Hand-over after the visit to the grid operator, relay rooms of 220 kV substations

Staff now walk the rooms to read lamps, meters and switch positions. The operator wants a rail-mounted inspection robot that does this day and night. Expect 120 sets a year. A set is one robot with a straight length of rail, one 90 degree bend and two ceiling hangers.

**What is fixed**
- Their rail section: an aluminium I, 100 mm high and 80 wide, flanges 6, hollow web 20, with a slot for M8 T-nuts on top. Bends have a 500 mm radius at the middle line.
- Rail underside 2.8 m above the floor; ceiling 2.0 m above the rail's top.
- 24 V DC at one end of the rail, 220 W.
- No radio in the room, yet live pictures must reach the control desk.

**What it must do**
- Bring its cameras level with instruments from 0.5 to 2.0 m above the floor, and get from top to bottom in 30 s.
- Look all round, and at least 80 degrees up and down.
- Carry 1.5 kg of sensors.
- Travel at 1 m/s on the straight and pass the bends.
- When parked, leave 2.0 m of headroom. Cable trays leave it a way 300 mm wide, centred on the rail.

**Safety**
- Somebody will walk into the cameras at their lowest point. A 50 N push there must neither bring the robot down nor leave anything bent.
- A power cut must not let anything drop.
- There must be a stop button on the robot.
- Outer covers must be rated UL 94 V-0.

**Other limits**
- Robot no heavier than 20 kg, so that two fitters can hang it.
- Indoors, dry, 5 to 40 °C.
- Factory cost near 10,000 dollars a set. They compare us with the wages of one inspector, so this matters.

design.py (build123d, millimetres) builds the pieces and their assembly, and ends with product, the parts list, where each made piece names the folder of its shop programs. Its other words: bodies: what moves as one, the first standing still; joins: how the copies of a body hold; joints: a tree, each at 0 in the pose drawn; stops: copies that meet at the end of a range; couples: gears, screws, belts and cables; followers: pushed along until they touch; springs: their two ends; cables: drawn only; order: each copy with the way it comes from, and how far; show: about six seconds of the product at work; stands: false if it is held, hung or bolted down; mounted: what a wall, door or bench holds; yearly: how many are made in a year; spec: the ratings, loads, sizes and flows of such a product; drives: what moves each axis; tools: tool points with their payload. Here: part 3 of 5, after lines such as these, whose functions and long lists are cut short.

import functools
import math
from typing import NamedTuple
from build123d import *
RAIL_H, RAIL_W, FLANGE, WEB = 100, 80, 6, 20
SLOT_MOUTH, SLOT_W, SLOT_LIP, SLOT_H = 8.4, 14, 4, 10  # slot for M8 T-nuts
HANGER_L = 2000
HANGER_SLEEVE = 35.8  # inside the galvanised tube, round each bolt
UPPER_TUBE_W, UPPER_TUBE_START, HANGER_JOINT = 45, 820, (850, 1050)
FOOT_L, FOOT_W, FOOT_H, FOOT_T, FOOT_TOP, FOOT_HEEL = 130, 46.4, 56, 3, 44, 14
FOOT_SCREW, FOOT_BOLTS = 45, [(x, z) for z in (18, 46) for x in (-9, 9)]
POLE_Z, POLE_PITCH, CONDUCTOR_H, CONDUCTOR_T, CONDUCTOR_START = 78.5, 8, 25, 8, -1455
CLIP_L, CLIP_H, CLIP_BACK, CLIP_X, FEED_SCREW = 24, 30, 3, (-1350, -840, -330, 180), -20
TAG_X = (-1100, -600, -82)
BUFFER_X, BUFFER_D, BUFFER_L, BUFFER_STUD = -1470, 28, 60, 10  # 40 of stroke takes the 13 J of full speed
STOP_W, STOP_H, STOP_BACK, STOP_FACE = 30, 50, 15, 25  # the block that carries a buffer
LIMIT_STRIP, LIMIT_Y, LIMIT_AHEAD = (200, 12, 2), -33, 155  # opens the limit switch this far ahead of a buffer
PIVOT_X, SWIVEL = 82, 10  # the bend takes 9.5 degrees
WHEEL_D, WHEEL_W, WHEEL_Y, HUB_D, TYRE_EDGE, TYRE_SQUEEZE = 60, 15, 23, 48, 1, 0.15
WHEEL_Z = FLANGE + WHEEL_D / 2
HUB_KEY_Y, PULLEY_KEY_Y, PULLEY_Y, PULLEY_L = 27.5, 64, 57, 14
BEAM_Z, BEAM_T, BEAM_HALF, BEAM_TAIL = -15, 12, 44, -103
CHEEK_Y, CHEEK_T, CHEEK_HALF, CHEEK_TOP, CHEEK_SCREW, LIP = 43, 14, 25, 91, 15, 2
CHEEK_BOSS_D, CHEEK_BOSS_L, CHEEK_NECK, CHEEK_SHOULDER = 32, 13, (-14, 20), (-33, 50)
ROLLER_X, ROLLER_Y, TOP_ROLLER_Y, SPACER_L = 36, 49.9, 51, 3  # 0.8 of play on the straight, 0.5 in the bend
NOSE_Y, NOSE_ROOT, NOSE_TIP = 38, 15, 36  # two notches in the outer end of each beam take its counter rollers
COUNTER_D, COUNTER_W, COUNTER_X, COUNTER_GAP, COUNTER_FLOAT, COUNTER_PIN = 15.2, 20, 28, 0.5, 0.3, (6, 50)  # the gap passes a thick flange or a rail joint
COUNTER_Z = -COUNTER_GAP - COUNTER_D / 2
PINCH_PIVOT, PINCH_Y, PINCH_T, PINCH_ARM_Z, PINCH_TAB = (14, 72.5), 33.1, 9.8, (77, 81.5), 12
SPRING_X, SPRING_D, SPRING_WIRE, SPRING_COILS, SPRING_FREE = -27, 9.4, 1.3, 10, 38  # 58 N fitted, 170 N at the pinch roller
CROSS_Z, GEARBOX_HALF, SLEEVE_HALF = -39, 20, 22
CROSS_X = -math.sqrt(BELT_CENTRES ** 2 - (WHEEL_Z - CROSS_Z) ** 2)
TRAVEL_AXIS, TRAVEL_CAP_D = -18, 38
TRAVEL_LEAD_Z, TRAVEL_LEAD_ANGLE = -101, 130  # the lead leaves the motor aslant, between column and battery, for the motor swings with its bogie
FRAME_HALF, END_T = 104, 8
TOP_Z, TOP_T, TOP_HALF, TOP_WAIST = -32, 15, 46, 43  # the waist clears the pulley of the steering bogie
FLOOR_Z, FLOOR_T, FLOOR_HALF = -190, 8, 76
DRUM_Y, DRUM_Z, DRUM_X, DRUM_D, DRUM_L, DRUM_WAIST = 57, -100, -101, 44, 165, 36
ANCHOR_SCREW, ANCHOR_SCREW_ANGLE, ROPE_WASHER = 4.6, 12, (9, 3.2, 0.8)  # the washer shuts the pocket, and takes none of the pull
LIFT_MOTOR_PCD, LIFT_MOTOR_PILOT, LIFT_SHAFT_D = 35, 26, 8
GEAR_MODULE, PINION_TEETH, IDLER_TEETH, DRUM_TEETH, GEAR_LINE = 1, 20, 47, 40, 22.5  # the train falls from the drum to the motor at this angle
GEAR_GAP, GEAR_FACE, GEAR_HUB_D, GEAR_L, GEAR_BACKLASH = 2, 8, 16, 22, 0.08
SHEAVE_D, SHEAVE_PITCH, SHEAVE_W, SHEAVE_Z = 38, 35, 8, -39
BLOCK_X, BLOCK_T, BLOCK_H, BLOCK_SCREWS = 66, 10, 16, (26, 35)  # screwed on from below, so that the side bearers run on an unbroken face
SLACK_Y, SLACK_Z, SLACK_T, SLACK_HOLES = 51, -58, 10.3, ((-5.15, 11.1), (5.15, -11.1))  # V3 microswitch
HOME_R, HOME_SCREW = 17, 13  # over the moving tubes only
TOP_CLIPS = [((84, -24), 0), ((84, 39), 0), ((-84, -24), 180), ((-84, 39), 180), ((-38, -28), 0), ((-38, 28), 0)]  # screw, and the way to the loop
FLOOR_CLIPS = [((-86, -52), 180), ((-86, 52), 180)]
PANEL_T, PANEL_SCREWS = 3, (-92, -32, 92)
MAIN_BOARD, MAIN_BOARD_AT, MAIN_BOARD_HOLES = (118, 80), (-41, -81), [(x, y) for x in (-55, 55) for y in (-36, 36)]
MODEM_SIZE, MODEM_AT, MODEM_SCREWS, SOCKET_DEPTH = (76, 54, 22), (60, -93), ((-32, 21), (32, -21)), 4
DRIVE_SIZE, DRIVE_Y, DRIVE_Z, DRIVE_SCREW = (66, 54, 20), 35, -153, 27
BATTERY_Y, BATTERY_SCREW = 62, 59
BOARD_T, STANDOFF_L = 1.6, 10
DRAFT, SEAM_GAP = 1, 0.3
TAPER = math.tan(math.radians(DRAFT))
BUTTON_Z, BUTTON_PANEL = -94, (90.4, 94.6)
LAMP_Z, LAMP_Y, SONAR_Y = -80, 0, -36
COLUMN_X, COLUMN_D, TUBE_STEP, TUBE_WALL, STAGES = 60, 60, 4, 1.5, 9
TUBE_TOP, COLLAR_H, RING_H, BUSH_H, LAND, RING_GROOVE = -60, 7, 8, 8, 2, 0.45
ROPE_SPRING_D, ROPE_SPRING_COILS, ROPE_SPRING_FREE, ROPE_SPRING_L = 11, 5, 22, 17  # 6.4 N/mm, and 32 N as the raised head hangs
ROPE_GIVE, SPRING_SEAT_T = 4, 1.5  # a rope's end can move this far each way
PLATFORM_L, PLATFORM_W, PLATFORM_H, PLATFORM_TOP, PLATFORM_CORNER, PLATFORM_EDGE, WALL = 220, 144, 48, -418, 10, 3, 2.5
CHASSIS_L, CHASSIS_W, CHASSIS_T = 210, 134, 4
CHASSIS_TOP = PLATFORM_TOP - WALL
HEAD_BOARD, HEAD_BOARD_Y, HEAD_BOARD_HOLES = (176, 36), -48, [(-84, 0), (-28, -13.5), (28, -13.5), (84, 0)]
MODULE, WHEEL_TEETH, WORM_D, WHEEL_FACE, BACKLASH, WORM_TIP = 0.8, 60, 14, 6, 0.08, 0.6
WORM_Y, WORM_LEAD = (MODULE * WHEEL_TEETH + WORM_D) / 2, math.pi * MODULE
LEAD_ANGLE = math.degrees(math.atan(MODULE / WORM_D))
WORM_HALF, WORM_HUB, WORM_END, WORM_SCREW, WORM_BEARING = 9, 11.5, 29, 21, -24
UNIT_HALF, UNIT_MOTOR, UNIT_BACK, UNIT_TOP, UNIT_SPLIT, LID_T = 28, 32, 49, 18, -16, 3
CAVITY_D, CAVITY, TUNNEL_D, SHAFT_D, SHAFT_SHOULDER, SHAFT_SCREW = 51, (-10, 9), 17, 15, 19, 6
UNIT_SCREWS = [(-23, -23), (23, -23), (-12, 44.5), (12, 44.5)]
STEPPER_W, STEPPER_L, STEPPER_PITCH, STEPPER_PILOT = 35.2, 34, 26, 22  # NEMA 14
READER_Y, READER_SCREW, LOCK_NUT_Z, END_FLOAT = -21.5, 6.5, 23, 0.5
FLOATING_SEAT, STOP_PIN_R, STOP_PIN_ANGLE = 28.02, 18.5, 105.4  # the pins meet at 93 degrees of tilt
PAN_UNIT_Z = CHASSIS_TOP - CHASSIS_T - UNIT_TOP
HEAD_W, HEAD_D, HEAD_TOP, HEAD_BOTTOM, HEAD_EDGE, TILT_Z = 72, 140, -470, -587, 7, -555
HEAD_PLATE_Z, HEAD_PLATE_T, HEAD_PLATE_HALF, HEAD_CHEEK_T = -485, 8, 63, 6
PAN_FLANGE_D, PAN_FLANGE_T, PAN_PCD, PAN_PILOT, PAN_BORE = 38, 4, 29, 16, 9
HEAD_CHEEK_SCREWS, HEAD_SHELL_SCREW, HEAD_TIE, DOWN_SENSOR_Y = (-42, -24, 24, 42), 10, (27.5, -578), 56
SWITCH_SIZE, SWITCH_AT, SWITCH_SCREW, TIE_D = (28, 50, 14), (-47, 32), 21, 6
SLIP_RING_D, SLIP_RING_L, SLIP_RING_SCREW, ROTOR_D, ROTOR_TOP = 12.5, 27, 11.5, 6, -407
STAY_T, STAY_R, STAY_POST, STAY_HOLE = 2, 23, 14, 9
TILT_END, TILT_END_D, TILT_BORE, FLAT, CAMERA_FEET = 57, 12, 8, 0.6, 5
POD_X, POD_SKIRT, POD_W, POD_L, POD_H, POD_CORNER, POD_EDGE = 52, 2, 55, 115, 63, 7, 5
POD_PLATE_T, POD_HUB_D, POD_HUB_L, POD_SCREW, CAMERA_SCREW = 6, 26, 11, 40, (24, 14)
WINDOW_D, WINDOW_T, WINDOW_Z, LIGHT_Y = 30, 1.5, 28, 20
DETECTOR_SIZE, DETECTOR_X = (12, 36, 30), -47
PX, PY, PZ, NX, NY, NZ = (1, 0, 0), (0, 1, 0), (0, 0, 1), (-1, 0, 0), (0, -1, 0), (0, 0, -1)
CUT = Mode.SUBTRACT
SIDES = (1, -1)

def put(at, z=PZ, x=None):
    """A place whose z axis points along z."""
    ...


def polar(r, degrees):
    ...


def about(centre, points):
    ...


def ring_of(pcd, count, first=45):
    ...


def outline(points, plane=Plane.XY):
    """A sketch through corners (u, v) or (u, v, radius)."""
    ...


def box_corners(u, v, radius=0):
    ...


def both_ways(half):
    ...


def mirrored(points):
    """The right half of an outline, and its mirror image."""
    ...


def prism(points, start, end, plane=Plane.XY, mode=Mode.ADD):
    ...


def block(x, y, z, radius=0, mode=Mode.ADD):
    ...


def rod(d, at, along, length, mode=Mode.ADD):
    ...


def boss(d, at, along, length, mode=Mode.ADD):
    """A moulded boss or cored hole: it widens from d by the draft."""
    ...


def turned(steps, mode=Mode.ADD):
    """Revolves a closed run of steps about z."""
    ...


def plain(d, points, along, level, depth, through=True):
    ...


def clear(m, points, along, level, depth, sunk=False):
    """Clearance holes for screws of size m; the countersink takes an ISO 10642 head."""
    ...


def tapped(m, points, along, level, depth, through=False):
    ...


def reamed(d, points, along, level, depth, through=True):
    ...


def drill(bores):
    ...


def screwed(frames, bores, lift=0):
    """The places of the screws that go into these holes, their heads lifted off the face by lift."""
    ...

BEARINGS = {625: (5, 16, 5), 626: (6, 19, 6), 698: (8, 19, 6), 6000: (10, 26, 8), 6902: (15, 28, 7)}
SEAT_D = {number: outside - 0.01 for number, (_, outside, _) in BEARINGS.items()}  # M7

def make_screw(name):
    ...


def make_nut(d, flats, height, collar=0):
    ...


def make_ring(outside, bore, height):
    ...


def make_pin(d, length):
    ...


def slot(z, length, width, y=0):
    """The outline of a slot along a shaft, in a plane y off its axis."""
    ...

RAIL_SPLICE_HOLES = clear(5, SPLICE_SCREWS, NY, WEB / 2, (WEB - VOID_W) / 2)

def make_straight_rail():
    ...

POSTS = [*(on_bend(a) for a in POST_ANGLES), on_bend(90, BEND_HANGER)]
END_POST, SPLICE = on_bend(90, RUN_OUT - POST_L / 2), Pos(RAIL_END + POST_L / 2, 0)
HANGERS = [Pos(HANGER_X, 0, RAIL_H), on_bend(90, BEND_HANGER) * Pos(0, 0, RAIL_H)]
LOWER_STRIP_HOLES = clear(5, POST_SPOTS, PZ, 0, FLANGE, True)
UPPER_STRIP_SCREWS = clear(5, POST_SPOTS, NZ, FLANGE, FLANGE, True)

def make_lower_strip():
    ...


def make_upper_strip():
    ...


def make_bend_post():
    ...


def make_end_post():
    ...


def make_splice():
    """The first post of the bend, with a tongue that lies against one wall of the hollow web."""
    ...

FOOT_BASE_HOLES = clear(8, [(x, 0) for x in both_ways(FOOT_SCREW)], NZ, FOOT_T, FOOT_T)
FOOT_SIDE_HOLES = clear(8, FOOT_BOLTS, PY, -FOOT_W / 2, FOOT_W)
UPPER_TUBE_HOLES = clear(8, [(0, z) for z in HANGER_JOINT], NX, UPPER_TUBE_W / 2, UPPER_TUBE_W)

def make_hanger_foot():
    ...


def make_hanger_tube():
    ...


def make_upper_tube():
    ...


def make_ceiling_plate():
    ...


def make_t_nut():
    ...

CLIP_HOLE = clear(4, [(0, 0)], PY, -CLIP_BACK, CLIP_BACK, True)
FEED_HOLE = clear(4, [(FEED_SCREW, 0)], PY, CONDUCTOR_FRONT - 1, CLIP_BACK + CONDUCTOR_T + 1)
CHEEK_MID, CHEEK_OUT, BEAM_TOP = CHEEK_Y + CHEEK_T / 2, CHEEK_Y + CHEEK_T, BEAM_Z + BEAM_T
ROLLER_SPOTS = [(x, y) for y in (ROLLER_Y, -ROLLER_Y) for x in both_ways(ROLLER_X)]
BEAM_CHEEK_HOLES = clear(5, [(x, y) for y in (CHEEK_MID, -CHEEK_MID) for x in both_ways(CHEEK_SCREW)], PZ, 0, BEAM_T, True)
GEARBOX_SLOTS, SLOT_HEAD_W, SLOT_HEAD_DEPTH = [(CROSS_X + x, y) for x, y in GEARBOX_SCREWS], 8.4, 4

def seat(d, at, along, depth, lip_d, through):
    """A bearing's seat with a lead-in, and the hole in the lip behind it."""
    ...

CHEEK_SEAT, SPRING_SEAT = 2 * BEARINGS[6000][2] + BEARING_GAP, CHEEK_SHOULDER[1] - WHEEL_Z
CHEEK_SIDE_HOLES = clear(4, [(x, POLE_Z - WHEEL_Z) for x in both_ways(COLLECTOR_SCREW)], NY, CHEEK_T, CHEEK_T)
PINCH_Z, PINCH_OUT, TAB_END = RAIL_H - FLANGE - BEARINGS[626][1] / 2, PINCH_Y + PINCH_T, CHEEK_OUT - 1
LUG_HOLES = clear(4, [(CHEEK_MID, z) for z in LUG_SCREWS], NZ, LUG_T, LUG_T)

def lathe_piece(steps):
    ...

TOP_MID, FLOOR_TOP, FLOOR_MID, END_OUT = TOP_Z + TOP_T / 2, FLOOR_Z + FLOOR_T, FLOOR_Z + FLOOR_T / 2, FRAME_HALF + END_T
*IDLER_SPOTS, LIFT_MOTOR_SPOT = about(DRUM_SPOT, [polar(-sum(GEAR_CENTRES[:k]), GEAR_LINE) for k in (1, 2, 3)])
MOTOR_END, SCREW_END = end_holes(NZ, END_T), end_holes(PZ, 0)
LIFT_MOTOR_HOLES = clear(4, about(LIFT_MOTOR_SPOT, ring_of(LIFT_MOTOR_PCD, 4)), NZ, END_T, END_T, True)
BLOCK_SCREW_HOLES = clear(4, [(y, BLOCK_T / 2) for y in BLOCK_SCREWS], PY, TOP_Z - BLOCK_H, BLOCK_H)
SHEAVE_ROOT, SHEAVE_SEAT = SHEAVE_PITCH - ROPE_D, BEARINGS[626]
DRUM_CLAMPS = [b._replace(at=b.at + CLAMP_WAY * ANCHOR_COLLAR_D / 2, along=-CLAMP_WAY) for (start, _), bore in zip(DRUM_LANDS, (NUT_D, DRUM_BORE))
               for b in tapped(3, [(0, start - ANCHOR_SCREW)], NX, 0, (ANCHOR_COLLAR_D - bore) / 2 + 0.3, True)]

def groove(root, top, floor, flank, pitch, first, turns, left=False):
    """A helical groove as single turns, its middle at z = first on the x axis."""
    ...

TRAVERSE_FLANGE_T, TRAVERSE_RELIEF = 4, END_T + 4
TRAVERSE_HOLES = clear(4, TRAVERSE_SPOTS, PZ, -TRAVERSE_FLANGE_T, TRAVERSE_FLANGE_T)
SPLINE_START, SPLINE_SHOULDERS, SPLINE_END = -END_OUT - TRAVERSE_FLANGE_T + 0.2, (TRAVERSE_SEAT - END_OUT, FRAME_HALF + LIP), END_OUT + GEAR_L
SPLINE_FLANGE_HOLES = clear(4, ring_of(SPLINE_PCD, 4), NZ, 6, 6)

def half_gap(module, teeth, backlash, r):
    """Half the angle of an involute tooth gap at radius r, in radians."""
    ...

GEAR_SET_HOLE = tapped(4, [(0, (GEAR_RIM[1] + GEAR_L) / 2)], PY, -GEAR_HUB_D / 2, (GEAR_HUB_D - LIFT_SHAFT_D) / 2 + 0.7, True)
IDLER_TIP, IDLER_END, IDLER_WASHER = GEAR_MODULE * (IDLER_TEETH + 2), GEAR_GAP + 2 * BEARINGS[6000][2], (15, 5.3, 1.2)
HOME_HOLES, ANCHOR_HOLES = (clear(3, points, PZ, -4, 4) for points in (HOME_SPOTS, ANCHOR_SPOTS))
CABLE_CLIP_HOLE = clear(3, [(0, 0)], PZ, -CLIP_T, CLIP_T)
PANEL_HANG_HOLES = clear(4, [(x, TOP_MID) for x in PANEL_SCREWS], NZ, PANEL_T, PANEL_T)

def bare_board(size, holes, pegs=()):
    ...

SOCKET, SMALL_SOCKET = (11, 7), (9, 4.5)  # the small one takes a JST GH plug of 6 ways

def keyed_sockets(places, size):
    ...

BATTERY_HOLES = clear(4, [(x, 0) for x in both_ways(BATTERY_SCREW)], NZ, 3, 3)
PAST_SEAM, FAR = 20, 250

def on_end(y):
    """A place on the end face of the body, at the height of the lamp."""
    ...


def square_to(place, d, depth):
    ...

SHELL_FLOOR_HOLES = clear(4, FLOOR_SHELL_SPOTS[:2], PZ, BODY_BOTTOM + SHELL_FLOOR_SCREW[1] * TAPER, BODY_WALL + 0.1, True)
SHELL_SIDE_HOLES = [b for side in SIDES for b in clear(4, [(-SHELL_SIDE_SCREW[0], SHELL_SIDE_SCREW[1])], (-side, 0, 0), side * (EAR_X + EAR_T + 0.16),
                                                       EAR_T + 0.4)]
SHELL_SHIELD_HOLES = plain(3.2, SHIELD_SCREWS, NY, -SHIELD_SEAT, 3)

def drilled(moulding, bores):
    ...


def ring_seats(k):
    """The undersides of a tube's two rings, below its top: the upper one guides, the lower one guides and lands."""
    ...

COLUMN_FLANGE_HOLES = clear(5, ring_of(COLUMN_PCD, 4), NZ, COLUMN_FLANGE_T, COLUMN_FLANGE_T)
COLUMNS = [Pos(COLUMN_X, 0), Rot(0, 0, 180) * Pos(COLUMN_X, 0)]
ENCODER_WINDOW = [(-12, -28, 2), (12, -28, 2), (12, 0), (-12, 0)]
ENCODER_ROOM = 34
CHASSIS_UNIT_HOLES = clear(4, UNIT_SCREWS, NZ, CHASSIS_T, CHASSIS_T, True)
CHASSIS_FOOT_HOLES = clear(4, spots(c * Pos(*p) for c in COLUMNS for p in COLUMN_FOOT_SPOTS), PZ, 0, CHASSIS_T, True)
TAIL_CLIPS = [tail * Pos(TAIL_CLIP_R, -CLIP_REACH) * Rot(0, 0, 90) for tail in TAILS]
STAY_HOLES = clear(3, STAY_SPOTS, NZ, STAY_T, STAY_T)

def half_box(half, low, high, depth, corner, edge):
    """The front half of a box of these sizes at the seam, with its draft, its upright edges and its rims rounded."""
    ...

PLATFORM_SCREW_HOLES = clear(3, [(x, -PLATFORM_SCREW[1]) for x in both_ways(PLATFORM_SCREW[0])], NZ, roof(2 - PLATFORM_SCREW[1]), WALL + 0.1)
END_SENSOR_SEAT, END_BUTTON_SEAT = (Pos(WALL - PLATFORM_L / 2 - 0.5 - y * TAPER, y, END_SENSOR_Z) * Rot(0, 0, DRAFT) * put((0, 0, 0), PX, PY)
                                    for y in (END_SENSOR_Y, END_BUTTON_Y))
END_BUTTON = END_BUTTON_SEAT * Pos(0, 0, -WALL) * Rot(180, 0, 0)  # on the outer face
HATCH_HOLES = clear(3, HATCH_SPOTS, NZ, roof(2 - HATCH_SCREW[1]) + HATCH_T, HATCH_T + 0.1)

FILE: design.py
def make_head_board():
    return bare_board(HEAD_BOARD, HEAD_BOARD_HOLES)


# ---------------------------------------------------------------- worm gear unit

LID_FACE, OUTPUT_BEARING = UNIT_SPLIT - LID_T, BEARINGS[6902]
UNIT_OUTLINE = box_corners((-UNIT_HALF, UNIT_MOTOR), (-UNIT_HALF, UNIT_BACK), 2)
STEPPER_SPOTS = [(u, v) for u in both_ways(STEPPER_PITCH / 2) for v in both_ways(STEPPER_PITCH / 2)]
HOUSING_TOP_HOLES = tapped(4, UNIT_SCREWS, NZ, UNIT_TOP, 9.5) + tapped(3, [(x, READER_Y) for x in both_ways(READER_SCREW)], NZ, UNIT_TOP, 6)
HOUSING_LID_HOLES = tapped(3, UNIT_SCREWS, PZ, UNIT_SPLIT, 8)
HOUSING_MOTOR_HOLES = tapped(3, about((WORM_Y, 0), STEPPER_SPOTS), NX, UNIT_MOTOR, 7)
OUTPUT_LIP, WORM_LIP, STEPPER_RECESS, LID_SPIGOT = 23, 12, 2.5, CAVITY_D - 0.06
LID_HOLES = clear(3, UNIT_SCREWS, PZ, LID_FACE, LID_T, True)
LID_PIN_SPOTS = [polar(STOP_PIN_R, a) for a in both_ways(STOP_PIN_ANGLE)]  # only the tilt unit gets its stop pins
LID_PIN_HOLES = reamed(4, LID_PIN_SPOTS, NZ, CAVITY[0], CAVITY[0] - LID_FACE)


def make_gear_housing():
    face = (UNIT_MOTOR, WORM_Y, 0)
    with BuildPart() as housing:
        prism(UNIT_OUTLINE, UNIT_SPLIT, UNIT_TOP)
        rod(CAVITY_D, (0, 0, UNIT_SPLIT), PZ, CAVITY[1] - UNIT_SPLIT, CUT)
        seat(FLOATING_SEAT, (0, 0, CAVITY[1]), PZ, OUTPUT_BEARING[2] + END_FLOAT, OUTPUT_LIP, UNIT_TOP - CAVITY[1])
        rod(STEPPER_PILOT + 0.05, face, NX, STEPPER_RECESS, CUT)
        rod(TUNNEL_D, face, NX, UNIT_MOTOR - WORM_BEARING - BEARINGS[625][2], CUT)
        rod(SEAT_D[625], face, NX, UNIT_MOTOR - WORM_BEARING, CUT)
        rod(WORM_LIP, face, NX, UNIT_MOTOR + UNIT_HALF, CUT)
        drill(HOUSING_TOP_HOLES + HOUSING_LID_HOLES + HOUSING_MOTOR_HOLES)
    return housing.part


def make_gear_lid():
    with BuildPart() as lid:
        prism(UNIT_OUTLINE, LID_FACE, UNIT_SPLIT)
        turned([(0, UNIT_SPLIT), (LID_SPIGOT, UNIT_SPLIT), (LID_SPIGOT, CAVITY[0], 0.4), (0, CAVITY[0])])
        seat(SEAT_D[6902], (0, 0, CAVITY[0]), NZ, OUTPUT_BEARING[2], OUTPUT_LIP, CAVITY[0] - LID_FACE)
        drill(LID_HOLES + LID_PIN_HOLES)
    return lid.part


WHEEL_HUB, WHEEL_TIP = 27, MODULE * (WHEEL_TEETH + 2)
WORM_WHEEL_STEPS = [(SHAFT_D + 0.02, CAVITY[0], 0.3), (SHAFT_SHOULDER, CAVITY[0]), (SHAFT_SHOULDER, -WHEEL_FACE / 2), (WHEEL_TIP, -WHEEL_FACE / 2),
                    (WHEEL_TIP, WHEEL_FACE / 2),
                    (WHEEL_HUB, WHEEL_FACE / 2), (WHEEL_HUB, CAVITY[1] - 0.5), (SHAFT_SHOULDER, CAVITY[1] - 0.5), (SHAFT_SHOULDER, CAVITY[1]),
                    (SHAFT_D + 0.02, CAVITY[1], 0.3)]
WORM_WHEEL_HOLE = tapped(3, [(0, SHAFT_SCREW)], PY, -WHEEL_HUB / 2, (WHEEL_HUB - SHAFT_D) / 2 + 0.3, True)
WHEEL_PIN_HOLE = reamed(4, [(STOP_PIN_R, 0)], NZ, WHEEL_FACE / 2, WHEEL_FACE)


def tooth_gaps(z):
    """The involute gaps of the worm wheel at height z, turned by the helix."""
    pitch_r, half = MODULE * WHEEL_TEETH / 2, functools.partial(half_gap, MODULE, WHEEL_TEETH, BACKLASH)
    middle = math.pi / WHEEL_TEETH + z * math.tan(math.radians(LEAD_ANGLE)) / pitch_r
    flanks = [[Vector(*polar(r, math.degrees(middle + side * half(r))), z) for r in (pitch_r - 1.25 * MODULE, pitch_r, pitch_r + 1.1 * MODULE)]
              for side in SIDES]
    return Wire([Edge.make_three_point_arc(*flanks[0]), Edge.make_line(flanks[0][2], flanks[1][2]), Edge.make_three_point_arc(*flanks[1][::-1]),
                 Edge.make_line(flanks[1][0], flanks[0][0])])


def make_worm_wheel():
    gap = Solid.make_loft([tooth_gaps(z) for z in both_ways(WHEEL_FACE / 2 + 0.2)], ruled=True)
    with BuildPart() as wheel:
        turned(WORM_WHEEL_STEPS)
        drill(WORM_WHEEL_HOLE + WHEEL_PIN_HOLE)
        with PolarLocations(0, WHEEL_TEETH):
            add(gap, mode=CUT)
    return wheel.part


WORM_TOP, WORM_ROOT, WORM_SHOULDER, WORM_BORE = WORM_D + 2 * MODULE, WORM_D - 2.5 * MODULE, WORM_BEARING + BEARINGS[625][2], 20
WORM_STEPS = [(0, WORM_BEARING + 0.2), (5, WORM_BEARING + 0.2, 0.3), (5, WORM_SHOULDER), (8, WORM_SHOULDER), (8, -WORM_HALF), (WORM_TOP, -WORM_HALF),
              (WORM_TOP, WORM_HALF), (WORM_HUB, WORM_HALF), (WORM_HUB, WORM_END, 0.4), (0, WORM_END)]
WORM_END_HOLES = tapped(3, [(0, 0)], PZ, WORM_BEARING + 0.2, 7) + reamed(5, [(0, 0)], NZ, WORM_END, WORM_BORE, False)
WORM_CROSS_HOLE = tapped(3, [(0, WORM_SCREW)], PX, -WORM_HUB / 2, WORM_HUB / 2 - 1.5, True)
WORM_FLANK = math.tan(math.radians(20))


def make_worm():
    with BuildPart() as worm:
        turned(WORM_STEPS)
        drill(WORM_END_HOLES + WORM_CROSS_HOLE)
        for turn in groove(WORM_ROOT / 2, WORM_TOP / 2 + 0.1, WORM_TIP, WORM_FLANK, WORM_LEAD, -5 * WORM_LEAD, 10):
            add(turn, mode=CUT, clean=False)
    return worm.part


STEPPER_HOLES = plain(3.2, STEPPER_SPOTS, PZ, -STEPPER_L, STEPPER_L)


def make_stepper():
    half, corner = STEPPER_W / 2, STEPPER_W / 2 - 2
    with BuildPart() as stepper:
        prism(mirrored([(corner, -half), (half, -corner), (half, corner), (corner, half)]), -STEPPER_L, 0)
        rod(STEPPER_PILOT, (0, 0, 0), PZ, 2)
        rod(5.2, (0, 0, 2), NZ, 26, CUT)
        drill(STEPPER_HOLES)
    return stepper.part


def make_stepper_shaft():
    with BuildPart() as shaft:
        turned([(0, -23.9), (5, -23.9), (5, 22, 0.4), (0, 22)])
        block((2, 5), (-5, 5), (6, 22), mode=CUT)
    return shaft.part


def make_wave_spring():
    """Presses the floating outer ring toward the fixed bearing; its waves stand 0.2 into the ring and the housing."""
    return make_ring(27.6, 22, END_FLOAT + 0.2)


def make_encoder_ring():
    low = CAVITY[1] + OUTPUT_BEARING[2]
    return lathe_piece([(SHAFT_D, low), (SHAFT_SHOULDER, low), (SHAFT_SHOULDER, UNIT_TOP + 1), (31, UNIT_TOP + 1), (31, LOCK_NUT_Z), (SHAFT_D, LOCK_NUT_Z)])


READER_HOLES = clear(3, [(x, 0) for x in both_ways(READER_SCREW)], NZ, 5, 5)


def make_encoder_head():
    with BuildPart() as head:
        block((-10, 10), (-5, 5), (0, 5), 1.5)
        drill(READER_HOLES)
    return head.part


def make_v_ring(shaft, width):
    """A dust wiper: its body is stretched onto the shaft, and its lip is bent by the face at z = width."""
    bore, lip = shaft - 0.6, width + 0.4  # free, it is 5.5 wide and 1.5 to 3 under the shaft
    return lathe_piece([(bore, 0), (shaft + 6, 0), (shaft + 6, width - 2), (shaft + 2.4, width - 2), (shaft + 6.4, lip - 0.4), (shaft + 6, lip),
                        (bore, width - 1.8)])


# ---------------------------------------------------------------- head

SHAFT_STOP, SHAFT_THREAD = CAVITY[0] - OUTPUT_BEARING[2], (LOCK_NUT_Z + 1, LOCK_NUT_Z + 8)
SHAFT_NOSE = [(SHAFT_SHOULDER, SHAFT_STOP), (SHAFT_D, SHAFT_STOP), (SHAFT_D, SHAFT_THREAD[0] - 2, 0.5), (12.6, SHAFT_THREAD[0] - 2), (12.6, SHAFT_THREAD[0]),
              (14, SHAFT_THREAD[0]), (14, SHAFT_THREAD[1], 0.6)]
PAN_FACE = HEAD_PLATE_Z + HEAD_PLATE_T - PAN_UNIT_Z
PAN_STEPS = [(PAN_BORE, PAN_FACE - 3, 0.5), (PAN_PILOT - 0.03, PAN_FACE - 3, 0.5), (PAN_PILOT - 0.03, PAN_FACE), (PAN_FLANGE_D, PAN_FACE),
             (PAN_FLANGE_D, PAN_FACE + PAN_FLANGE_T, 0.4), (SHAFT_SHOULDER, PAN_FACE + PAN_FLANGE_T), *SHAFT_NOSE, (PAN_BORE, SHAFT_THREAD[1], 0.5)]
PAN_HOLES = tapped(4, ring_of(PAN_PCD, 4), PZ, PAN_FACE, PAN_FLANGE_T, True)
FLAT_L = 6


def flat(d, z):
    """A flat for a set screw, on the -y side of a shaft."""
    block((-d, d), (-d, FLAT - d / 2), (z - FLAT_L / 2, z + FLAT_L / 2), mode=CUT)


def make_pan_shaft():
    with BuildPart() as shaft:
        turned(PAN_STEPS)
        drill(PAN_HOLES)
        flat(SHAFT_D, SHAFT_SCREW)
    return shaft.part


TILT_COLLAR, TILT_FIT, CABLE_SLOT, POD_SET_SCREW = -32.5, TILT_END_D - 0.02, (-26, 11, 7), POD_X - POD_HUB_L / 2 - 1
TILT_STEPS = [(TILT_BORE, -TILT_END, 0.4), (TILT_FIT, -TILT_END, 0.5), (TILT_FIT, TILT_COLLAR), (SHAFT_SHOULDER, TILT_COLLAR, 0.4), *SHAFT_NOSE,
              (TILT_FIT, SHAFT_THREAD[1]), (TILT_FIT, TILT_END, 0.5), (TILT_BORE, TILT_END, 0.4)]
TILT_FLATS = [(SHAFT_D, SHAFT_SCREW), *((TILT_END_D, z) for z in both_ways(POD_SET_SCREW))]


def make_tilt_shaft():
    with BuildPart() as shaft:
        turned(TILT_STEPS)
        for d, z in TILT_FLATS:
            flat(d, z)
        extrude(slot(*CABLE_SLOT), SHAFT_SHOULDER, dir=NY, mode=CUT)
    return shaft.part


def make_slot_grommet():
    z, length, width = CABLE_SLOT
    with BuildPart() as grommet:
        extrude(slot(z, length + 0.3, width + 0.3, -SHAFT_SHOULDER / 2), 4, dir=PY)
        extrude(slot(z, length + 1.6, width + 1.6, -SHAFT_SHOULDER / 2), 0.8, dir=NY)
        extrude(slot(z, length - 1.4, width - 1.4), SHAFT_SHOULDER, dir=NY, mode=CUT)
    return grommet.part


HEAD_PLATE_MID = HEAD_PLATE_Z + HEAD_PLATE_T / 2
HEAD_FLANGE_HOLES = clear(4, ring_of(PAN_PCD, 4), PZ, 0, HEAD_PLATE_T, True)
SLIP_RING_SPOTS = [(x, 0) for x in both_ways(SLIP_RING_SCREW)]
HEAD_PLATE_HOLES = (HEAD_FLANGE_HOLES + reamed(PAN_PILOT, [(0, 0)], NZ, HEAD_PLATE_T, HEAD_PLATE_T) + tapped(3, SLIP_RING_SPOTS, PZ, 0, HEAD_PLATE_T, True)
                    + tapped(4, [(y, HEAD_PLATE_T / 2) for y in HEAD_CHEEK_SCREWS], PX, -UNIT_TOP, 11.5)
                    + [b for side in SIDES for b in tapped(3, [(x, HEAD_PLATE_T / 2) for x in both_ways(HEAD_SHELL_SCREW)], (0, -side, 0),
                                                           side * HEAD_PLATE_HALF, 8)])


def make_head_plate():
    with BuildPart() as plate:
        prism([(-UNIT_TOP, -HEAD_PLATE_HALF, 1), (16, -HEAD_PLATE_HALF, 3), (22, 0, 60), (16, HEAD_PLATE_HALF, 3), (-UNIT_TOP, HEAD_PLATE_HALF, 1)], 0,
              HEAD_PLATE_T)
        drill(HEAD_PLATE_HOLES)
    return plate.part


SLIP_RING_HOLES = clear(3, SLIP_RING_SPOTS, PZ, -2, 2)


def make_slip_ring():
    """The capsule, which turns with the head; its flange lies under the head plate."""
    with BuildPart() as capsule:
        turned([(0, -SLIP_RING_L), (SLIP_RING_D, -SLIP_RING_L, 0.5), (SLIP_RING_D, 0), (PAN_PILOT - 0.1, 0), (PAN_PILOT - 0.1, 3, 0.4), (0, 3)])
        block(both_ways(SLIP_RING_SCREW + 3.5), both_ways(8.5), (-2, 0), 4)
        rod(ROTOR_D + 0.2, (0, 0, 3), NZ, 22, CUT)
        drill(SLIP_RING_HOLES)
    return capsule.part


def make_slip_ring_rotor():
    """Its tube carries the leads up the pan shaft, and stands still with the platform."""
    top = ROTOR_TOP - HEAD_PLATE_Z
    return lathe_piece([(0, -18.9), (ROTOR_D, -18.9), (ROTOR_D, top, 0.3), (ROTOR_D - 1.2, top), (ROTOR_D - 1.2, top - 3), (0, top - 3)])


# The head cheek is drawn in y and z about the tilt axis.
HEAD_CHEEK_TOP_HOLES = clear(4, [(y, HEAD_PLATE_MID - TILT_Z) for y in HEAD_CHEEK_SCREWS], PZ, 0, HEAD_CHEEK_T)
HEAD_CHEEK_UNIT_HOLES = clear(4, [(y, x) for x, y in UNIT_SCREWS], PZ, 0, HEAD_CHEEK_T, True)
SWITCH_SPOTS = about(SWITCH_AT, [(0, v) for v in both_ways(SWITCH_SCREW)])
HEAD_CHEEK_HOLES = HEAD_CHEEK_TOP_HOLES + HEAD_CHEEK_UNIT_HOLES + tapped(3, SWITCH_SPOTS, NZ, HEAD_CHEEK_T, HEAD_CHEEK_T, True)


def make_head_cheek():
    top = HEAD_PLATE_Z + HEAD_PLATE_T - TILT_Z + 1.5
    with BuildPart() as cheek:
        prism([(-36, -UNIT_HALF, 4), (52, -UNIT_HALF, 10), (52, top, 3), (20, top), (18, top - 2), (-18, top - 2), (-20, top), (-58, top, 3), (-58, 4, 10)], 0,
              HEAD_CHEEK_T)
        Hole(ENCODER_ROOM / 2)
        prism([(v, u, *r) for u, v, *r in ENCODER_WINDOW], 0, HEAD_CHEEK_T, mode=CUT)
        block((-28, 40), (36, 62), (0, HEAD_CHEEK_T), 6, CUT)
        drill(HEAD_CHEEK_HOLES)
    return cheek.part


HEAD_SHELL_SCREWS = clear(3, [(x, HEAD_PLATE_MID - TILT_Z) for x in both_ways(HEAD_SHELL_SCREW)] + [(x, HEAD_TIE[1] - TILT_Z) for x in both_ways(HEAD_TIE[0])],
                          PY, -HEAD_PLATE_HALF - 3, 3)
SENSOR_SEAT = Pos(0, -DOWN_SENSOR_Y, HEAD_BOTTOM - TILT_Z + DOWN_SENSOR_Y * TAPER + WALL) * Rot(-DRAFT, 0, 0)
HEAD_SHELL_HOLE = [square_to(SENSOR_SEAT * Pos(0, 0, -WALL) * Rot(180, 0, 0), 7, WALL)]


def head_skin(inset):
    return half_box(HEAD_W / 2 - inset, HEAD_BOTTOM - TILT_Z + inset, HEAD_TOP - TILT_Z - inset, HEAD_D / 2 - inset, HEAD_EDGE + 1 - inset, HEAD_EDGE - inset)


def behind_head():
    with BuildPart() as behind:
        block(both_ways(FAR), (-SEAM_GAP / 2, FAR), both_ways(FAR))
        rod(SHAFT_SHOULDER + 0.6, (0, 0, 0), PZ, FAR)
        rod(TILT_END_D + 1, (-FAR, 0, 0), PX, 2 * FAR)
    return behind.part


def moulded_head_shell():
    with BuildPart() as fittings:
        for b in HEAD_SHELL_SCREWS:
            boss(10.4, b.at + b.along * b.depth, NY, 8)
        add(head_skin(WALL / 2), mode=Mode.INTERSECT)
    with BuildPart() as shell:
        add(head_skin(0))
        add(head_skin(WALL), mode=CUT)
        add(behind_head(), mode=CUT)
        add(fittings.part)
        for b in HEAD_SHELL_SCREWS:
            boss(6.2, b.at, NY, 8, CUT)
        drill(HEAD_SHELL_SCREWS)
    return shell.part


def make_head_shell():
    """The front half, about the tilt axis. The rear half is the same piece turned round."""
    return drilled(moulded_head_shell(), HEAD_SHELL_HOLE)


TIE_STEPS = [(0, -HEAD_PLATE_HALF), (TIE_D, -HEAD_PLATE_HALF, 0.3), (TIE_D, HEAD_PLATE_HALF, 0.3), (0, HEAD_PLATE_HALF)]
TIE_HOLES = tapped(3, [(0, 0)], NZ, HEAD_PLATE_HALF, 8.5) + tapped(3, [(0, 0)], PZ, -HEAD_PLATE_HALF, 8.5)


def make_tie_rod():
    """Holds the lower ends of the head shells together."""
    with BuildPart() as tie:
        turned(TIE_STEPS)
        drill(TIE_HOLES)
    return tie.part


def make_range_sensor():
    with BuildPart() as sensor:
        block((-7, 7), (-5.5, 5.5), (0, 8), 1)
        rod(6.6, (0, 0, 0), NZ, WALL)
    return sensor.part


# A pod is drawn with z outward along the tilt axis and x toward its window.
CAMERA_SPOTS = [(u * CAMERA_SCREW[0], v * CAMERA_SCREW[1]) for u in SIDES for v in SIDES]
POD_CAMERA_HOLES = clear(3, CAMERA_SPOTS, PZ, 0, POD_PLATE_T, True)
POD_BORE = reamed(TILT_END_D, [(0, 0)], PZ, -POD_HUB_L, POD_HUB_L + POD_PLATE_T)
POD_FIT = WALL + (POD_SKIRT + POD_PLATE_T) * TAPER + 0.05
POD_PLATE = box_corners(both_ways(POD_L / 2 - POD_FIT), both_ways(POD_H / 2 - POD_FIT), POD_CORNER - WALL)
POD_SPOTS, POD_SIDE = [(x, POD_PLATE_T / 2) for x in both_ways(POD_SCREW)], POD_H / 2 - (POD_SKIRT + POD_PLATE_T / 2) * TAPER
POD_COVER_HOLES = [b for side in SIDES for b in clear(3, POD_SPOTS, (0, -side, 0), side * POD_SIDE, WALL + 0.1, True)]
POD_EDGE_HOLES = [b for side in SIDES for b in tapped(3, POD_SPOTS, (0, -side, 0), side * (POD_H / 2 - POD_FIT), 7)]
POD_HUB_HOLE = tapped(4, [(0, -POD_HUB_L / 2 - 1)], PX, -POD_HUB_D / 2, (POD_HUB_D - TILT_END_D) / 2 + 0.5, True)
POD_FRONT = POD_L / 2 - (POD_SKIRT + WINDOW_Z) * TAPER
WINDOW_SEAT = POD_FRONT - 1


def make_pod_plate():
    with BuildPart() as plate:
        prism(POD_PLATE, 0, POD_PLATE_T)
        rod(POD_HUB_D, (0, 0, 0), NZ, POD_HUB_L)
        drill(POD_CAMERA_HOLES + POD_BORE + POD_EDGE_HOLES + POD_HUB_HOLE)
    return plate.part


def pod_skin(inset):
    with BuildPart() as skin:
        rim = outline(box_corners(both_ways(POD_L / 2 - inset), both_ways(POD_H / 2 - inset), POD_CORNER - inset), Plane.XY.offset(-POD_SKIRT))
        extrude(rim, POD_W - inset, taper=DRAFT)
        fillet(skin.edges().group_by(Axis.Z)[-1], POD_EDGE - inset)
    return skin.part


def pod_ports():
    """The seat of the window, and a hole on either side of it."""
    with BuildPart() as ports:
        rod(WINDOW_D + 0.3, (WINDOW_SEAT, 0, WINDOW_Z), PX, 5)
        for d, y in ((WINDOW_D - 4, 0), (5.2, LIGHT_Y), (5.2, -LIGHT_Y)):
            rod(d, (POD_FRONT - WALL - 0.5, y, WINDOW_Z), PX, 5)
    return ports.part


def moulded_pod_cover():
    with BuildPart() as cover:
        add(pod_skin(0))
        add(pod_skin(WALL), mode=CUT)
        add(pod_ports(), mode=CUT)
    return cover.part


def make_pod_cover():
    return drilled(moulded_pod_cover(), POD_COVER_HOLES)


CAMERA_HOLES = tapped(3, CAMERA_SPOTS, PZ, 0, 8)


CAMERA_AXIS, CAMERA_HALF, ZOOM_BODY, THERMAL_BODY = WINDOW_Z - POD_PLATE_T, 20, (-42, 40), (-30, 30)


def camera_sockets(back):
    """Network and supply at the back, and one on each side for what sits in the cover."""
    return [put((back, 0, CAMERA_FEET + 10), NX, PY), *(put((back + 10, side * CAMERA_HALF, CAMERA_AXIS), (0, side, 0), PX) for side in SIDES)]


def camera(back, front, lens):
    """A camera block on four feet, between which its lead runs from the tilt shaft to the back."""
    with BuildPart() as unit:
        block((back, front), both_ways(CAMERA_HALF), (CAMERA_FEET, 2 * CAMERA_AXIS - CAMERA_FEET), 3)
        rod(lens, (front, 0, CAMERA_AXIS), PX, POD_FRONT - WALL - 2 - front)
        for x, y in CAMERA_SPOTS:
            rod(7, (x, y, 0), PZ, CAMERA_FEET)
        keyed_sockets(camera_sockets(back), SMALL_SOCKET)
        drill(CAMERA_HOLES)
    return unit.part


def make_zoom_camera():
    return camera(*ZOOM_BODY, 28)


def make_thermal_camera():
    return camera(*THERMAL_BODY, 26)


DETECTOR_SOCKETS = [put((0, -8, DETECTOR_SIZE[2]), PZ, PY), put((0, DETECTOR_SIZE[1] / 2, CAMERA_AXIS), PY, PZ)]  # supply and bus; capsule


def make_discharge_detector():
    """Stands behind the thermal camera. It amplifies and filters the discharge sensor's 40 kHz, and gives level and pulse count to the head board."""
    with BuildPart() as unit:
        block(both_ways(DETECTOR_SIZE[0] / 2), both_ways(DETECTOR_SIZE[1] / 2), (0, DETECTOR_SIZE[2]), 2)
        keyed_sockets(DETECTOR_SOCKETS, SMALL_SOCKET)
    return unit.part


def make_window():
    return make_pin(WINDOW_D, WINDOW_T)


def make_capsule():
    """A lamp, microphone or discharge sensor that is bonded in from behind."""
    return lathe_piece([(0, -2.5), (6.4, -2.5), (6.4, 0), (5, 0), (5, WALL + 0.4, 0.8), (0, WALL + 0.4)])


# ---------------------------------------------------------------- places

HERE, TURNED = Location(), Rot(0, 0, 180)
HALVES = [HERE, TURNED]
BOGIES = [Pos(PIVOT_X, 0), Pos(-PIVOT_X, 0)]  # driven, idle
BEAMS = [bogie * Pos(0, 0, BEAM_Z) for bogie in BOGIES]
BOGIE_SIDES = [bogie * half for bogie in BOGIES for half in HALVES]
CHEEKS = [side * Pos(0, CHEEK_Y, WHEEL_Z) for side in BOGIE_SIDES]
WHEELS = [side * put((0, 0, WHEEL_Z), PY, NX) for side in BOGIE_SIDES]
LUGS = [side * put((CHEEK_HALF, 0, 0), PX, PY) for side in BOGIE_SIDES]

GEARBOX = BOGIES[0] * Pos(CROSS_X, 0, CROSS_Z)
CROSS_SHAFT = GEARBOX * put((0, 0, 0), PY, NX)
TRAVEL_OUTLET = GEARBOX * Pos(TRAVEL_AXIS, 0, TRAVEL_LEAD_Z) * Rot(0, 0, TRAVEL_LEAD_ANGLE) * put((TRAVEL_CAP_D / 2, 0, 0), PX)
END_WASHERS = [shaft * Pos(0, 0, PULLEY_Y + PULLEY_L) for shaft in (*WHEELS, CROSS_SHAFT)] + [CROSS_SHAFT * put((0, 0, -SLEEVE_HALF), NZ)]
TRAVEL_BELT = GEARBOX * put((0, PULLEY_KEY_Y + 1, 0), PY, (-CROSS_X, 0, WHEEL_Z - CROSS_Z))
CHEEK_UNITS = [side * Pos(0, CHEEK_Y, POLE_Z) for side in BOGIE_SIDES[1:]]  # limit switch, tag reader, collector
COUNTER_PINS = [bogie * put((x, side * CHEEK_OUT, COUNTER_Z), (0, -side, 0)) for bogie, x in zip(BOGIES, (COUNTER_X, -COUNTER_X)) for side in SIDES]
COUNTER_ROLLERS = [pin * Pos(0, 0, CHEEK_OUT - NOSE_Y + COUNTER_FLOAT) for pin in COUNTER_PINS]
PINCH_AXIS = BOGIES[0] * put((PINCH_PIVOT[0], CHEEK_Y, PINCH_PIVOT[1]), NY)
PINCH_SPRING, GUIDE_L = BOGIES[0] * Pos(SPRING_X, CHEEK_MID, CHEEK_SHOULDER[1]), 35
IDLERS = [put((END_OUT, *at), PX, (0, *polar(1, GEAR_LINE))) for at in IDLER_SPOTS]
IDLER_BEARINGS = [idler * Pos(0, 0, GEAR_GAP + k * BEARINGS[6000][2]) for idler in IDLERS for k in (0, 1)]
SHEAVES = [put((side * COLUMN_X, SHEAVE_PITCH / 2, SHEAVE_Z), (side, 0, 0)) for side in SIDES]
ROLLERS = ([side * Pos(0, TOP_ROLLER_Y, CHEEK_TOP + SPACER_L)
            for side in BOGIE_SIDES] + [bogie * Pos(x, y, BEAM_TOP + SPACER_L) for bogie in BOGIES for x, y in ROLLER_SPOTS]
           + [wheel * Pos(0, 0, SHEAVE_SEAT[2] / 2) * Rot(180, 0, 0) for wheel in SHEAVES] + [BOGIES[0] * put((0, PINCH_Y - SPACER_L, PINCH_Z), NY)])
TOP_PLATE, FLOOR = Pos(0, 0, TOP_Z), Pos(0, 0, FLOOR_Z)
END_PLATES = [put((x, 0, 0), PX, PY) for x in (FRAME_HALF, -END_OUT)]
BLOCKS = [put((x, 0, 0), PX, PY) for x in (BLOCK_X, -BLOCK_X - BLOCK_T)]
SLACK_SWITCHES = [put((side * (BLOCK_X - SLACK_T / 2), SLACK_Y, SLACK_Z), PX, PY) for side in SIDES]
HOME_SWITCH, CABLE_ANCHORS = Pos(HOME_R - COLUMN_X, 0, TOP_Z), [Pos(side * COLUMN_X, 0, TOP_Z) for side in SIDES]
CABLE_CLIPS = ([Pos(*at, TOP_Z) * Rot(0, 0, turn) for at, turn in TOP_CLIPS]
               + [Pos(*at, FLOOR_TOP) * Rot(0, 0, turn) * Rot(180, 0, 0) for at, turn in FLOOR_CLIPS])
SPLINE = put((0, DRUM_Y, DRUM_Z), PX, NZ)
DRUM, TRAVERSE = SPLINE * Pos(0, 0, DRUM_X), SPLINE * Pos(0, 0, -END_OUT)
SPLINE_NUT = DRUM * Pos(0, 0, DRUM_L)
SPLINE_BEARINGS = [SPLINE * Pos(0, 0, z) for z in (SPLINE_SHOULDERS[1], -END_OUT - TRAVERSE_FLANGE_T)]
LIFT_MOTOR = put((FRAME_HALF, *LIFT_MOTOR_SPOT), PX, NZ)
LIFT_OUTPUT = LIFT_MOTOR * Rot(0, 0, (90 + GEAR_LINE) % (360 / PINION_TEETH))  # a tooth toward the idler
KEYED_GEARS = [SPLINE * Pos(0, 0, END_OUT), LIFT_OUTPUT * Pos(0, 0, END_T)]
PANEL = put((0, -TOP_HALF, 0), NY, PX)
MAIN_BOARD_PLACE, MODEM = PANEL * Pos(*MAIN_BOARD_AT, STANDOFF_L), PANEL * Pos(*MODEM_AT, PANEL_T)
DRIVES = [put((-END_OUT, y, DRIVE_Z), NX, NY) for y in (DRIVE_Y, -DRIVE_Y)]  # travel, lift
BATTERY = Pos(0, BATTERY_Y, FLOOR_TOP)
BUTTONS = [half * put((0, -BUTTON_PANEL[1], BUTTON_Z), NY) for half in HALVES]
(LAMP, MAIN_SWITCH), SONARS = ([half * on_end(y) for half in HALVES] for y in (LAMP_Y, SONAR_Y))
COLUMN_FLANGES = [column * Pos(0, 0, FLOOR_TOP) for column in COLUMNS]
CHASSIS, PLATFORM_HALVES = Pos(0, 0, CHASSIS_TOP - CHASSIS_T), [half * Pos(0, 0, PLATFORM_TOP) for half in HALVES]
ADJUSTERS, ROPE_SPRINGS = ([CHASSIS * column * Pos(0, 0, z) for column in COLUMNS] for z in (CHASSIS_T + ROPE_GIVE, -ROPE_SPRING_L))
CORD_CLIPS = [CHASSIS * clip for clip in TAIL_CLIPS]
STAY = CHASSIS * Pos(0, 0, STAY_POST)
HEAD_BOARD_PLACE = put((0, HEAD_BOARD_Y, CHASSIS_TOP - STANDOFF_L), NZ, PX)
UNITS = [Pos(0, 0, PAN_UNIT_Z), put((0, 0, TILT_Z), NX, PZ)]  # pan, tilt
WORMS = [unit * put((0, WORM_Y, 0), PX, NY) for unit in UNITS]
STEPPERS = [unit * put((UNIT_MOTOR, WORM_Y, 0), NX, PY) for unit in UNITS]
READERS = [unit * Pos(0, READER_Y, UNIT_TOP) for unit in UNITS]
OUTPUT_BEARINGS = [unit * Pos(0, 0, z) for unit in UNITS for z in (SHAFT_STOP, CAVITY[1])]
HEAD_PLATE, HEAD_CHEEK = Pos(0, 0, HEAD_PLATE_Z), put((-UNIT_TOP - HEAD_CHEEK_T, 0, TILT_Z), PX, PY)
HEAD_HALVES = [half * Pos(0, 0, TILT_Z) for half in HALVES]
HEAD_SWITCH = HEAD_CHEEK * Pos(*SWITCH_AT, HEAD_CHEEK_T)
RANGE_SENSORS = [half * SENSOR_SEAT for half in HEAD_HALVES] + [half * END_SENSOR_SEAT for half in PLATFORM_HALVES]  # two look down, two along the rail
END_BUTTONS = [half * END_BUTTON for half in PLATFORM_HALVES]  # a stop button, and a blanking plug
STOP_PINS = [UNITS[1] * Pos(*p, UNIT_SPLIT) for p in LID_PIN_SPOTS] + [UNITS[1] * put((STOP_PIN_R, 0, WHEEL_FACE / 2), NZ)]
PODS = [put((side * POD_X, 0, TILT_Z), (side, 0, 0), PY) for side in SIDES]
CAPSULES = [pod * put((POD_FRONT - WALL - 0.03, y, WINDOW_Z), PX) for pod in PODS for y in both_ways(LIGHT_Y)]
DETECTOR = PODS[1] * Pos(DETECTOR_X, 0, POD_PLATE_T)
CLIPS = [place * Pos(0, -WEB / 2, POLE_Z) for place in (*(Pos(x, 0) for x in CLIP_X), *POSTS)]
HANGER_BOLTS = [hanger * put((x, 0, z), PY) for hanger in HANGERS for x, z in FOOT_BOLTS]
JOINT_BOLTS = [hanger * put((0, 0, z), NX) for hanger in HANGERS for z in HANGER_JOINT]
FEED = Pos(CONDUCTOR_START, 0, POLE_Z)
END_STOPS = [place * Pos(0, 0, WHEEL_Z) for place in (Pos(BUFFER_X, 0), END_POST * TURNED)]
BUFFER_BLOCKS = [stop * Pos(0, side * (WEB + STOP_W) / 2) for stop in END_STOPS for side in SIDES]
BUFFER_BOLTS = [stop * put((0, 0, 0), PY) for stop in END_STOPS]
BUFFER_REACH = STOP_FACE + BUFFER_L + WHEEL_D / 2  # from a buffer's bolt to the axle whose tyres touch it
LIMIT_REACH = BUFFER_REACH + LIMIT_AHEAD - LIMIT_STRIP[0] / 2
LIMIT_STRIPS = [place * Pos(0, LIMIT_Y, RAIL_H - FLANGE) for place in (Pos(BUFFER_X + 2 * PIVOT_X + LIMIT_REACH, 0), END_POST * Pos(-LIMIT_REACH, 0))]
TAGS = [place * put((0, WEB / 2, POLE_Z), PY) for place in (*(Pos(x, 0) for x in TAG_X), *POSTS)]
WHOLE = Pos(0, 0, -HEAD_BOTTOM)


def at_z(frames, *heights):
    return [frame * Pos(0, 0, z) for frame in frames for z in heights]


def flipped(frames):
    return [frame * Rot(180, 0, 0) for frame in frames]


def set_screws(frames, bores, flat_at, length):
    """Set screws whose tips bear on a flat that lies flat_at from the axis."""
    return [place for b in bores for place in screwed(frames, [b], flat_at + length + b.at.dot(b.along))]


# Screws: their standard, and where their heads bear. All that go into metal get medium threadlocker, and so do the thin shaft nuts.
SCREWS = {
    "Splice screw": ("ISO7380 M5x12", screwed([HERE], RAIL_SPLICE_HOLES)),
    "Strip screw": ("ISO10642 M5x16", screwed([HERE], LOWER_STRIP_HOLES) + screwed([Pos(0, 0, RAIL_H - FLANGE)], UPPER_STRIP_SCREWS)),
    "Slot screw": ("ISO4762 M8x16", screwed(HANGERS[:1], FOOT_BASE_HOLES)),
    "Foot bolt": ("ISO4762 M8x20", screwed(HANGERS[1:], FOOT_BASE_HOLES)),
    "Hanger bolt": ("ISO4762 M8x60", screwed(HANGERS, FOOT_SIDE_HOLES) + screwed(HANGERS, UPPER_TUBE_HOLES)),
    "Clip screw": ("ISO10642 M4x8", screwed(CLIPS, CLIP_HOLE)),
    "Feed cap screw": ("ISO7380 M4x16", screwed([FEED], FEED_HOLE)),
    "Buffer bolt": ("ISO4762 M8x100", at_z(BUFFER_BOLTS, WEB / 2 + STOP_W)),
    "Cheek screw": ("ISO10642 M5x25", screwed(BEAMS, BEAM_CHEEK_HOLES)),
    "Lug screw": ("ISO7380 M4x10", screwed(LUGS, LUG_HOLES)),
    "Roller screw": ("ISO7380 M6x20", at_z(ROLLERS[:-1], BEARINGS[626][2])),
    "Pinch roller screw": ("ISO7380 M6x16", at_z(ROLLERS[-1:], BEARINGS[626][2])),
    "Shaft end screw": ("ISO7380 M4x10", at_z(END_WASHERS, 1) + at_z(flipped(SPLINE_BEARINGS[1:]), 0.8)),
    "Gearbox screw": ("ISO7380 M4x16", [BEAMS[0] * Pos(*at, BEAM_T - SLOT_HEAD_DEPTH) for at in GEARBOX_SLOTS]),
    "Collector screw": ("ISO7380 M4x20", screwed(CHEEKS[1:], CHEEK_SIDE_HOLES)),
    "Block screw": ("ISO4762 M4x25", screwed(BLOCKS, BLOCK_SCREW_HOLES)),
    "Slack switch screw": ("ISO7380 M3x16", [switch * put((*p, -side * SLACK_T / 2), (0, 0, -side)) for switch, side in zip(SLACK_SWITCHES, SIDES)
                                             for p in SLACK_HOLES]),
    "Proximity screw": ("ISO4762 M3x10", screwed([HOME_SWITCH], HOME_HOLES)),
    "Anchor screw": ("ISO4762 M3x10", screwed(CABLE_ANCHORS, ANCHOR_HOLES)),
    "Cable clip screw": ("ISO7380 M3x8", screwed(CABLE_CLIPS, CABLE_CLIP_HOLE)),
    "Top plate screw": ("ISO4762 M5x20", screwed(END_PLATES[:1], MOTOR_END[0]) + screwed(END_PLATES[1:], SCREW_END[0])),
    "Floor plate screw": ("ISO7380 M4x16", screwed(END_PLATES[:1], MOTOR_END[1]) + screwed(END_PLATES[1:], SCREW_END[1])),
    "Lift motor screw": ("ISO10642 M4x16", screwed(END_PLATES[:1], LIFT_MOTOR_HOLES)),
    "Spline nut screw": ("ISO7380 M4x16", screwed([SPLINE_NUT], SPLINE_FLANGE_HOLES)),
    "Rope clamp screw": ("ISO7380 M3x6", screwed([DRUM], DRUM_CLAMPS, ROPE_WASHER[2])),
    "Idler screw": ("ISO7380 M5x12", at_z(IDLERS, IDLER_END + IDLER_WASHER[2])),
    "Traverse flange screw": ("ISO7380 M4x10", screwed([TRAVERSE], TRAVERSE_HOLES)),
    "Gear set screw": ("ISO4026 M4x4", set_screws(KEYED_GEARS, GEAR_SET_HOLE, LIFT_SHAFT_D / 2, 4)),
    "Panel screw": ("ISO7380 M4x10", screwed([PANEL], PANEL_HANG_HOLES)),
    "Board screw": ("ISO7380 M3x6", [board * Pos(*p, BOARD_T) for board, holes in ((MAIN_BOARD_PLACE, MAIN_BOARD_HOLES), (HEAD_BOARD_PLACE, HEAD_BOARD_HOLES))
                                     for p in holes]),
    "Module screw": ("ISO7380 M3x25", [MODEM * Pos(*p, MODEM_SIZE[2])
                                       for p in MODEM_SCREWS] + [drive * Pos(u, 0, DRIVE_SIZE[2]) for drive in DRIVES for u in both_ways(DRIVE_SCREW)]),
    "Battery screw": ("ISO4762 M4x10", screwed([BATTERY], BATTERY_HOLES)),
    "Column screw": ("ISO4762 M5x12", screwed(COLUMN_FLANGES, COLUMN_FLANGE_HOLES)),
    "Shell floor screw": ("ISO10642 M4x10", screwed(HALVES, SHELL_FLOOR_HOLES)),
    "Shell side screw": ("ISO4762 M4x10", screwed(HALVES, SHELL_SIDE_HOLES)),
    "Shield screw": ("TAPPING 2.9x9.5", screwed(HALVES, SHELL_SHIELD_HOLES)),
    "Column foot screw": ("ISO10642 M4x12", screwed([CHASSIS], CHASSIS_FOOT_HOLES)),
    "Pan unit screw": ("ISO10642 M4x12", screwed([CHASSIS], CHASSIS_UNIT_HOLES)),
    "Cord clip screw": ("ISO7380 M3x5", screwed(CORD_CLIPS, CABLE_CLIP_HOLE)),
    "Stay screw": ("ISO7380 M3x6", screwed([STAY], STAY_HOLES)),
    "Slip ring screw": ("ISO7380 M3x8", screwed([HEAD_PLATE], SLIP_RING_HOLES)),
    "Platform screw": ("ISO7380 M3x6", screwed(PLATFORM_HALVES, PLATFORM_SCREW_HOLES)),
    "Hatch screw": ("ISO7380 M3x8", screwed(PLATFORM_HALVES, HATCH_HOLES)),
    "Lid screw": ("ISO10642 M3x10", screwed(UNITS, LID_HOLES)),
    "Stepper screw": ("ISO4762 M3x40", screwed(STEPPERS, STEPPER_HOLES)),  # in place of the motor's own tie screws
    "Worm end screw": ("ISO7380 M3x6", at_z(flipped(WORMS), 0.5 - WORM_BEARING)),
    "Worm set screw": ("ISO4026 M3x3", set_screws(WORMS, WORM_CROSS_HOLE, 2, 3)),
    "Wheel set screw": ("ISO4026 M3x6", set_screws(UNITS, WORM_WHEEL_HOLE, SHAFT_D / 2 - FLAT, 6)),
    "Encoder screw": ("ISO7380 M3x10", screwed(READERS, READER_HOLES)),
    "Pan flange screw": ("ISO10642 M4x12", screwed([HEAD_PLATE], HEAD_FLANGE_HOLES)),
    "Head cheek screw": ("ISO7380 M4x16", screwed([HEAD_CHEEK], HEAD_CHEEK_TOP_HOLES)),
    "Tilt unit screw": ("ISO10642 M4x12", screwed([HEAD_CHEEK], HEAD_CHEEK_UNIT_HOLES)),
    "Switch screw": ("ISO7380 M3x20", [HEAD_SWITCH * Pos(0, v, SWITCH_SIZE[2]) for v in both_ways(SWITCH_SCREW)]),
    "Head shell screw": ("ISO4762 M3x10", screwed(HEAD_HALVES, HEAD_SHELL_SCREWS)),
    "Camera screw": ("ISO10642 M3x12", screwed(PODS, POD_CAMERA_HOLES)),
    "Pod screw": ("ISO10642 M3x8", screwed(PODS, POD_COVER_HOLES)),
    "Pod set screw": ("ISO4026 M4x6", set_screws(PODS, POD_HUB_HOLE, TILT_END_D / 2 - FLAT, 6)),
}


def placed(piece, places):
    return [piece.moved(WHOLE * place) for place in places]


def screws(name):
    standard, places = SCREWS[name]
    return placed(make_screw(standard), places)


def in_columns(piece, *heights):
    return placed(piece, at_z(COLUMNS, *heights))


if __name__ == "__main__":
    wheel_bearings = at_z(WHEELS, CHEEK_OUT - CHEEK_SEAT, CHEEK_OUT - BEARINGS[6000][2])
    ring_heights = {k: [TUBE_TOP - below for below in ring_seats(k)] for k in range(1, STAGES + 1)}
    assembly = Compound(children=[
        *placed(make_straight_rail(), [HERE]),  # Straight rail
        *placed(make_lower_strip(), [HERE]),  # Lower bend strip
        *placed(make_upper_strip(), [Pos(0, 0, RAIL_H - FLANGE)]),  # Upper bend strip
        *placed(make_bend_post(), POSTS),  # Bend post
        *placed(make_end_post(), [END_POST]),  # End post
        *placed(make_splice(), [SPLICE]),  # Splice
        *placed(make_hanger_foot(), HANGERS),  # Hanger foot
        *placed(make_hanger_tube(), HANGERS),  # Hanger tube
        *placed(make_upper_tube(), HANGERS),  # Upper hanger tube
        *placed(make_ceiling_plate(), at_z(HANGERS, HANGER_L)),  # Ceiling plate
        *placed(make_t_nut(), [HANGERS[0] * Pos(x, 0, -SLOT_LIP) for x in both_ways(FOOT_SCREW)]),  # T-nut
        *placed(make_nut(8, 13, 6.8, 2.4), flipped(HANGERS[1] * Pos(x, 0, -FLANGE) for x in both_ways(FOOT_SCREW)) + at_z(flipped(BUFFER_BOLTS), WEB / 2 + STOP_W)),  # Rail nut
        *placed(make_ring(14, 8.4, HANGER_SLEEVE), at_z(HANGER_BOLTS + JOINT_BOLTS, -HANGER_SLEEVE / 2)),  # Hanger sleeve

        *placed(make_nut(8, 13, 6.8, 2.4), at_z(HANGER_BOLTS, FOOT_W / 2) + at_z(JOINT_BOLTS, UPPER_TUBE_W / 2)),  # Hanger nut
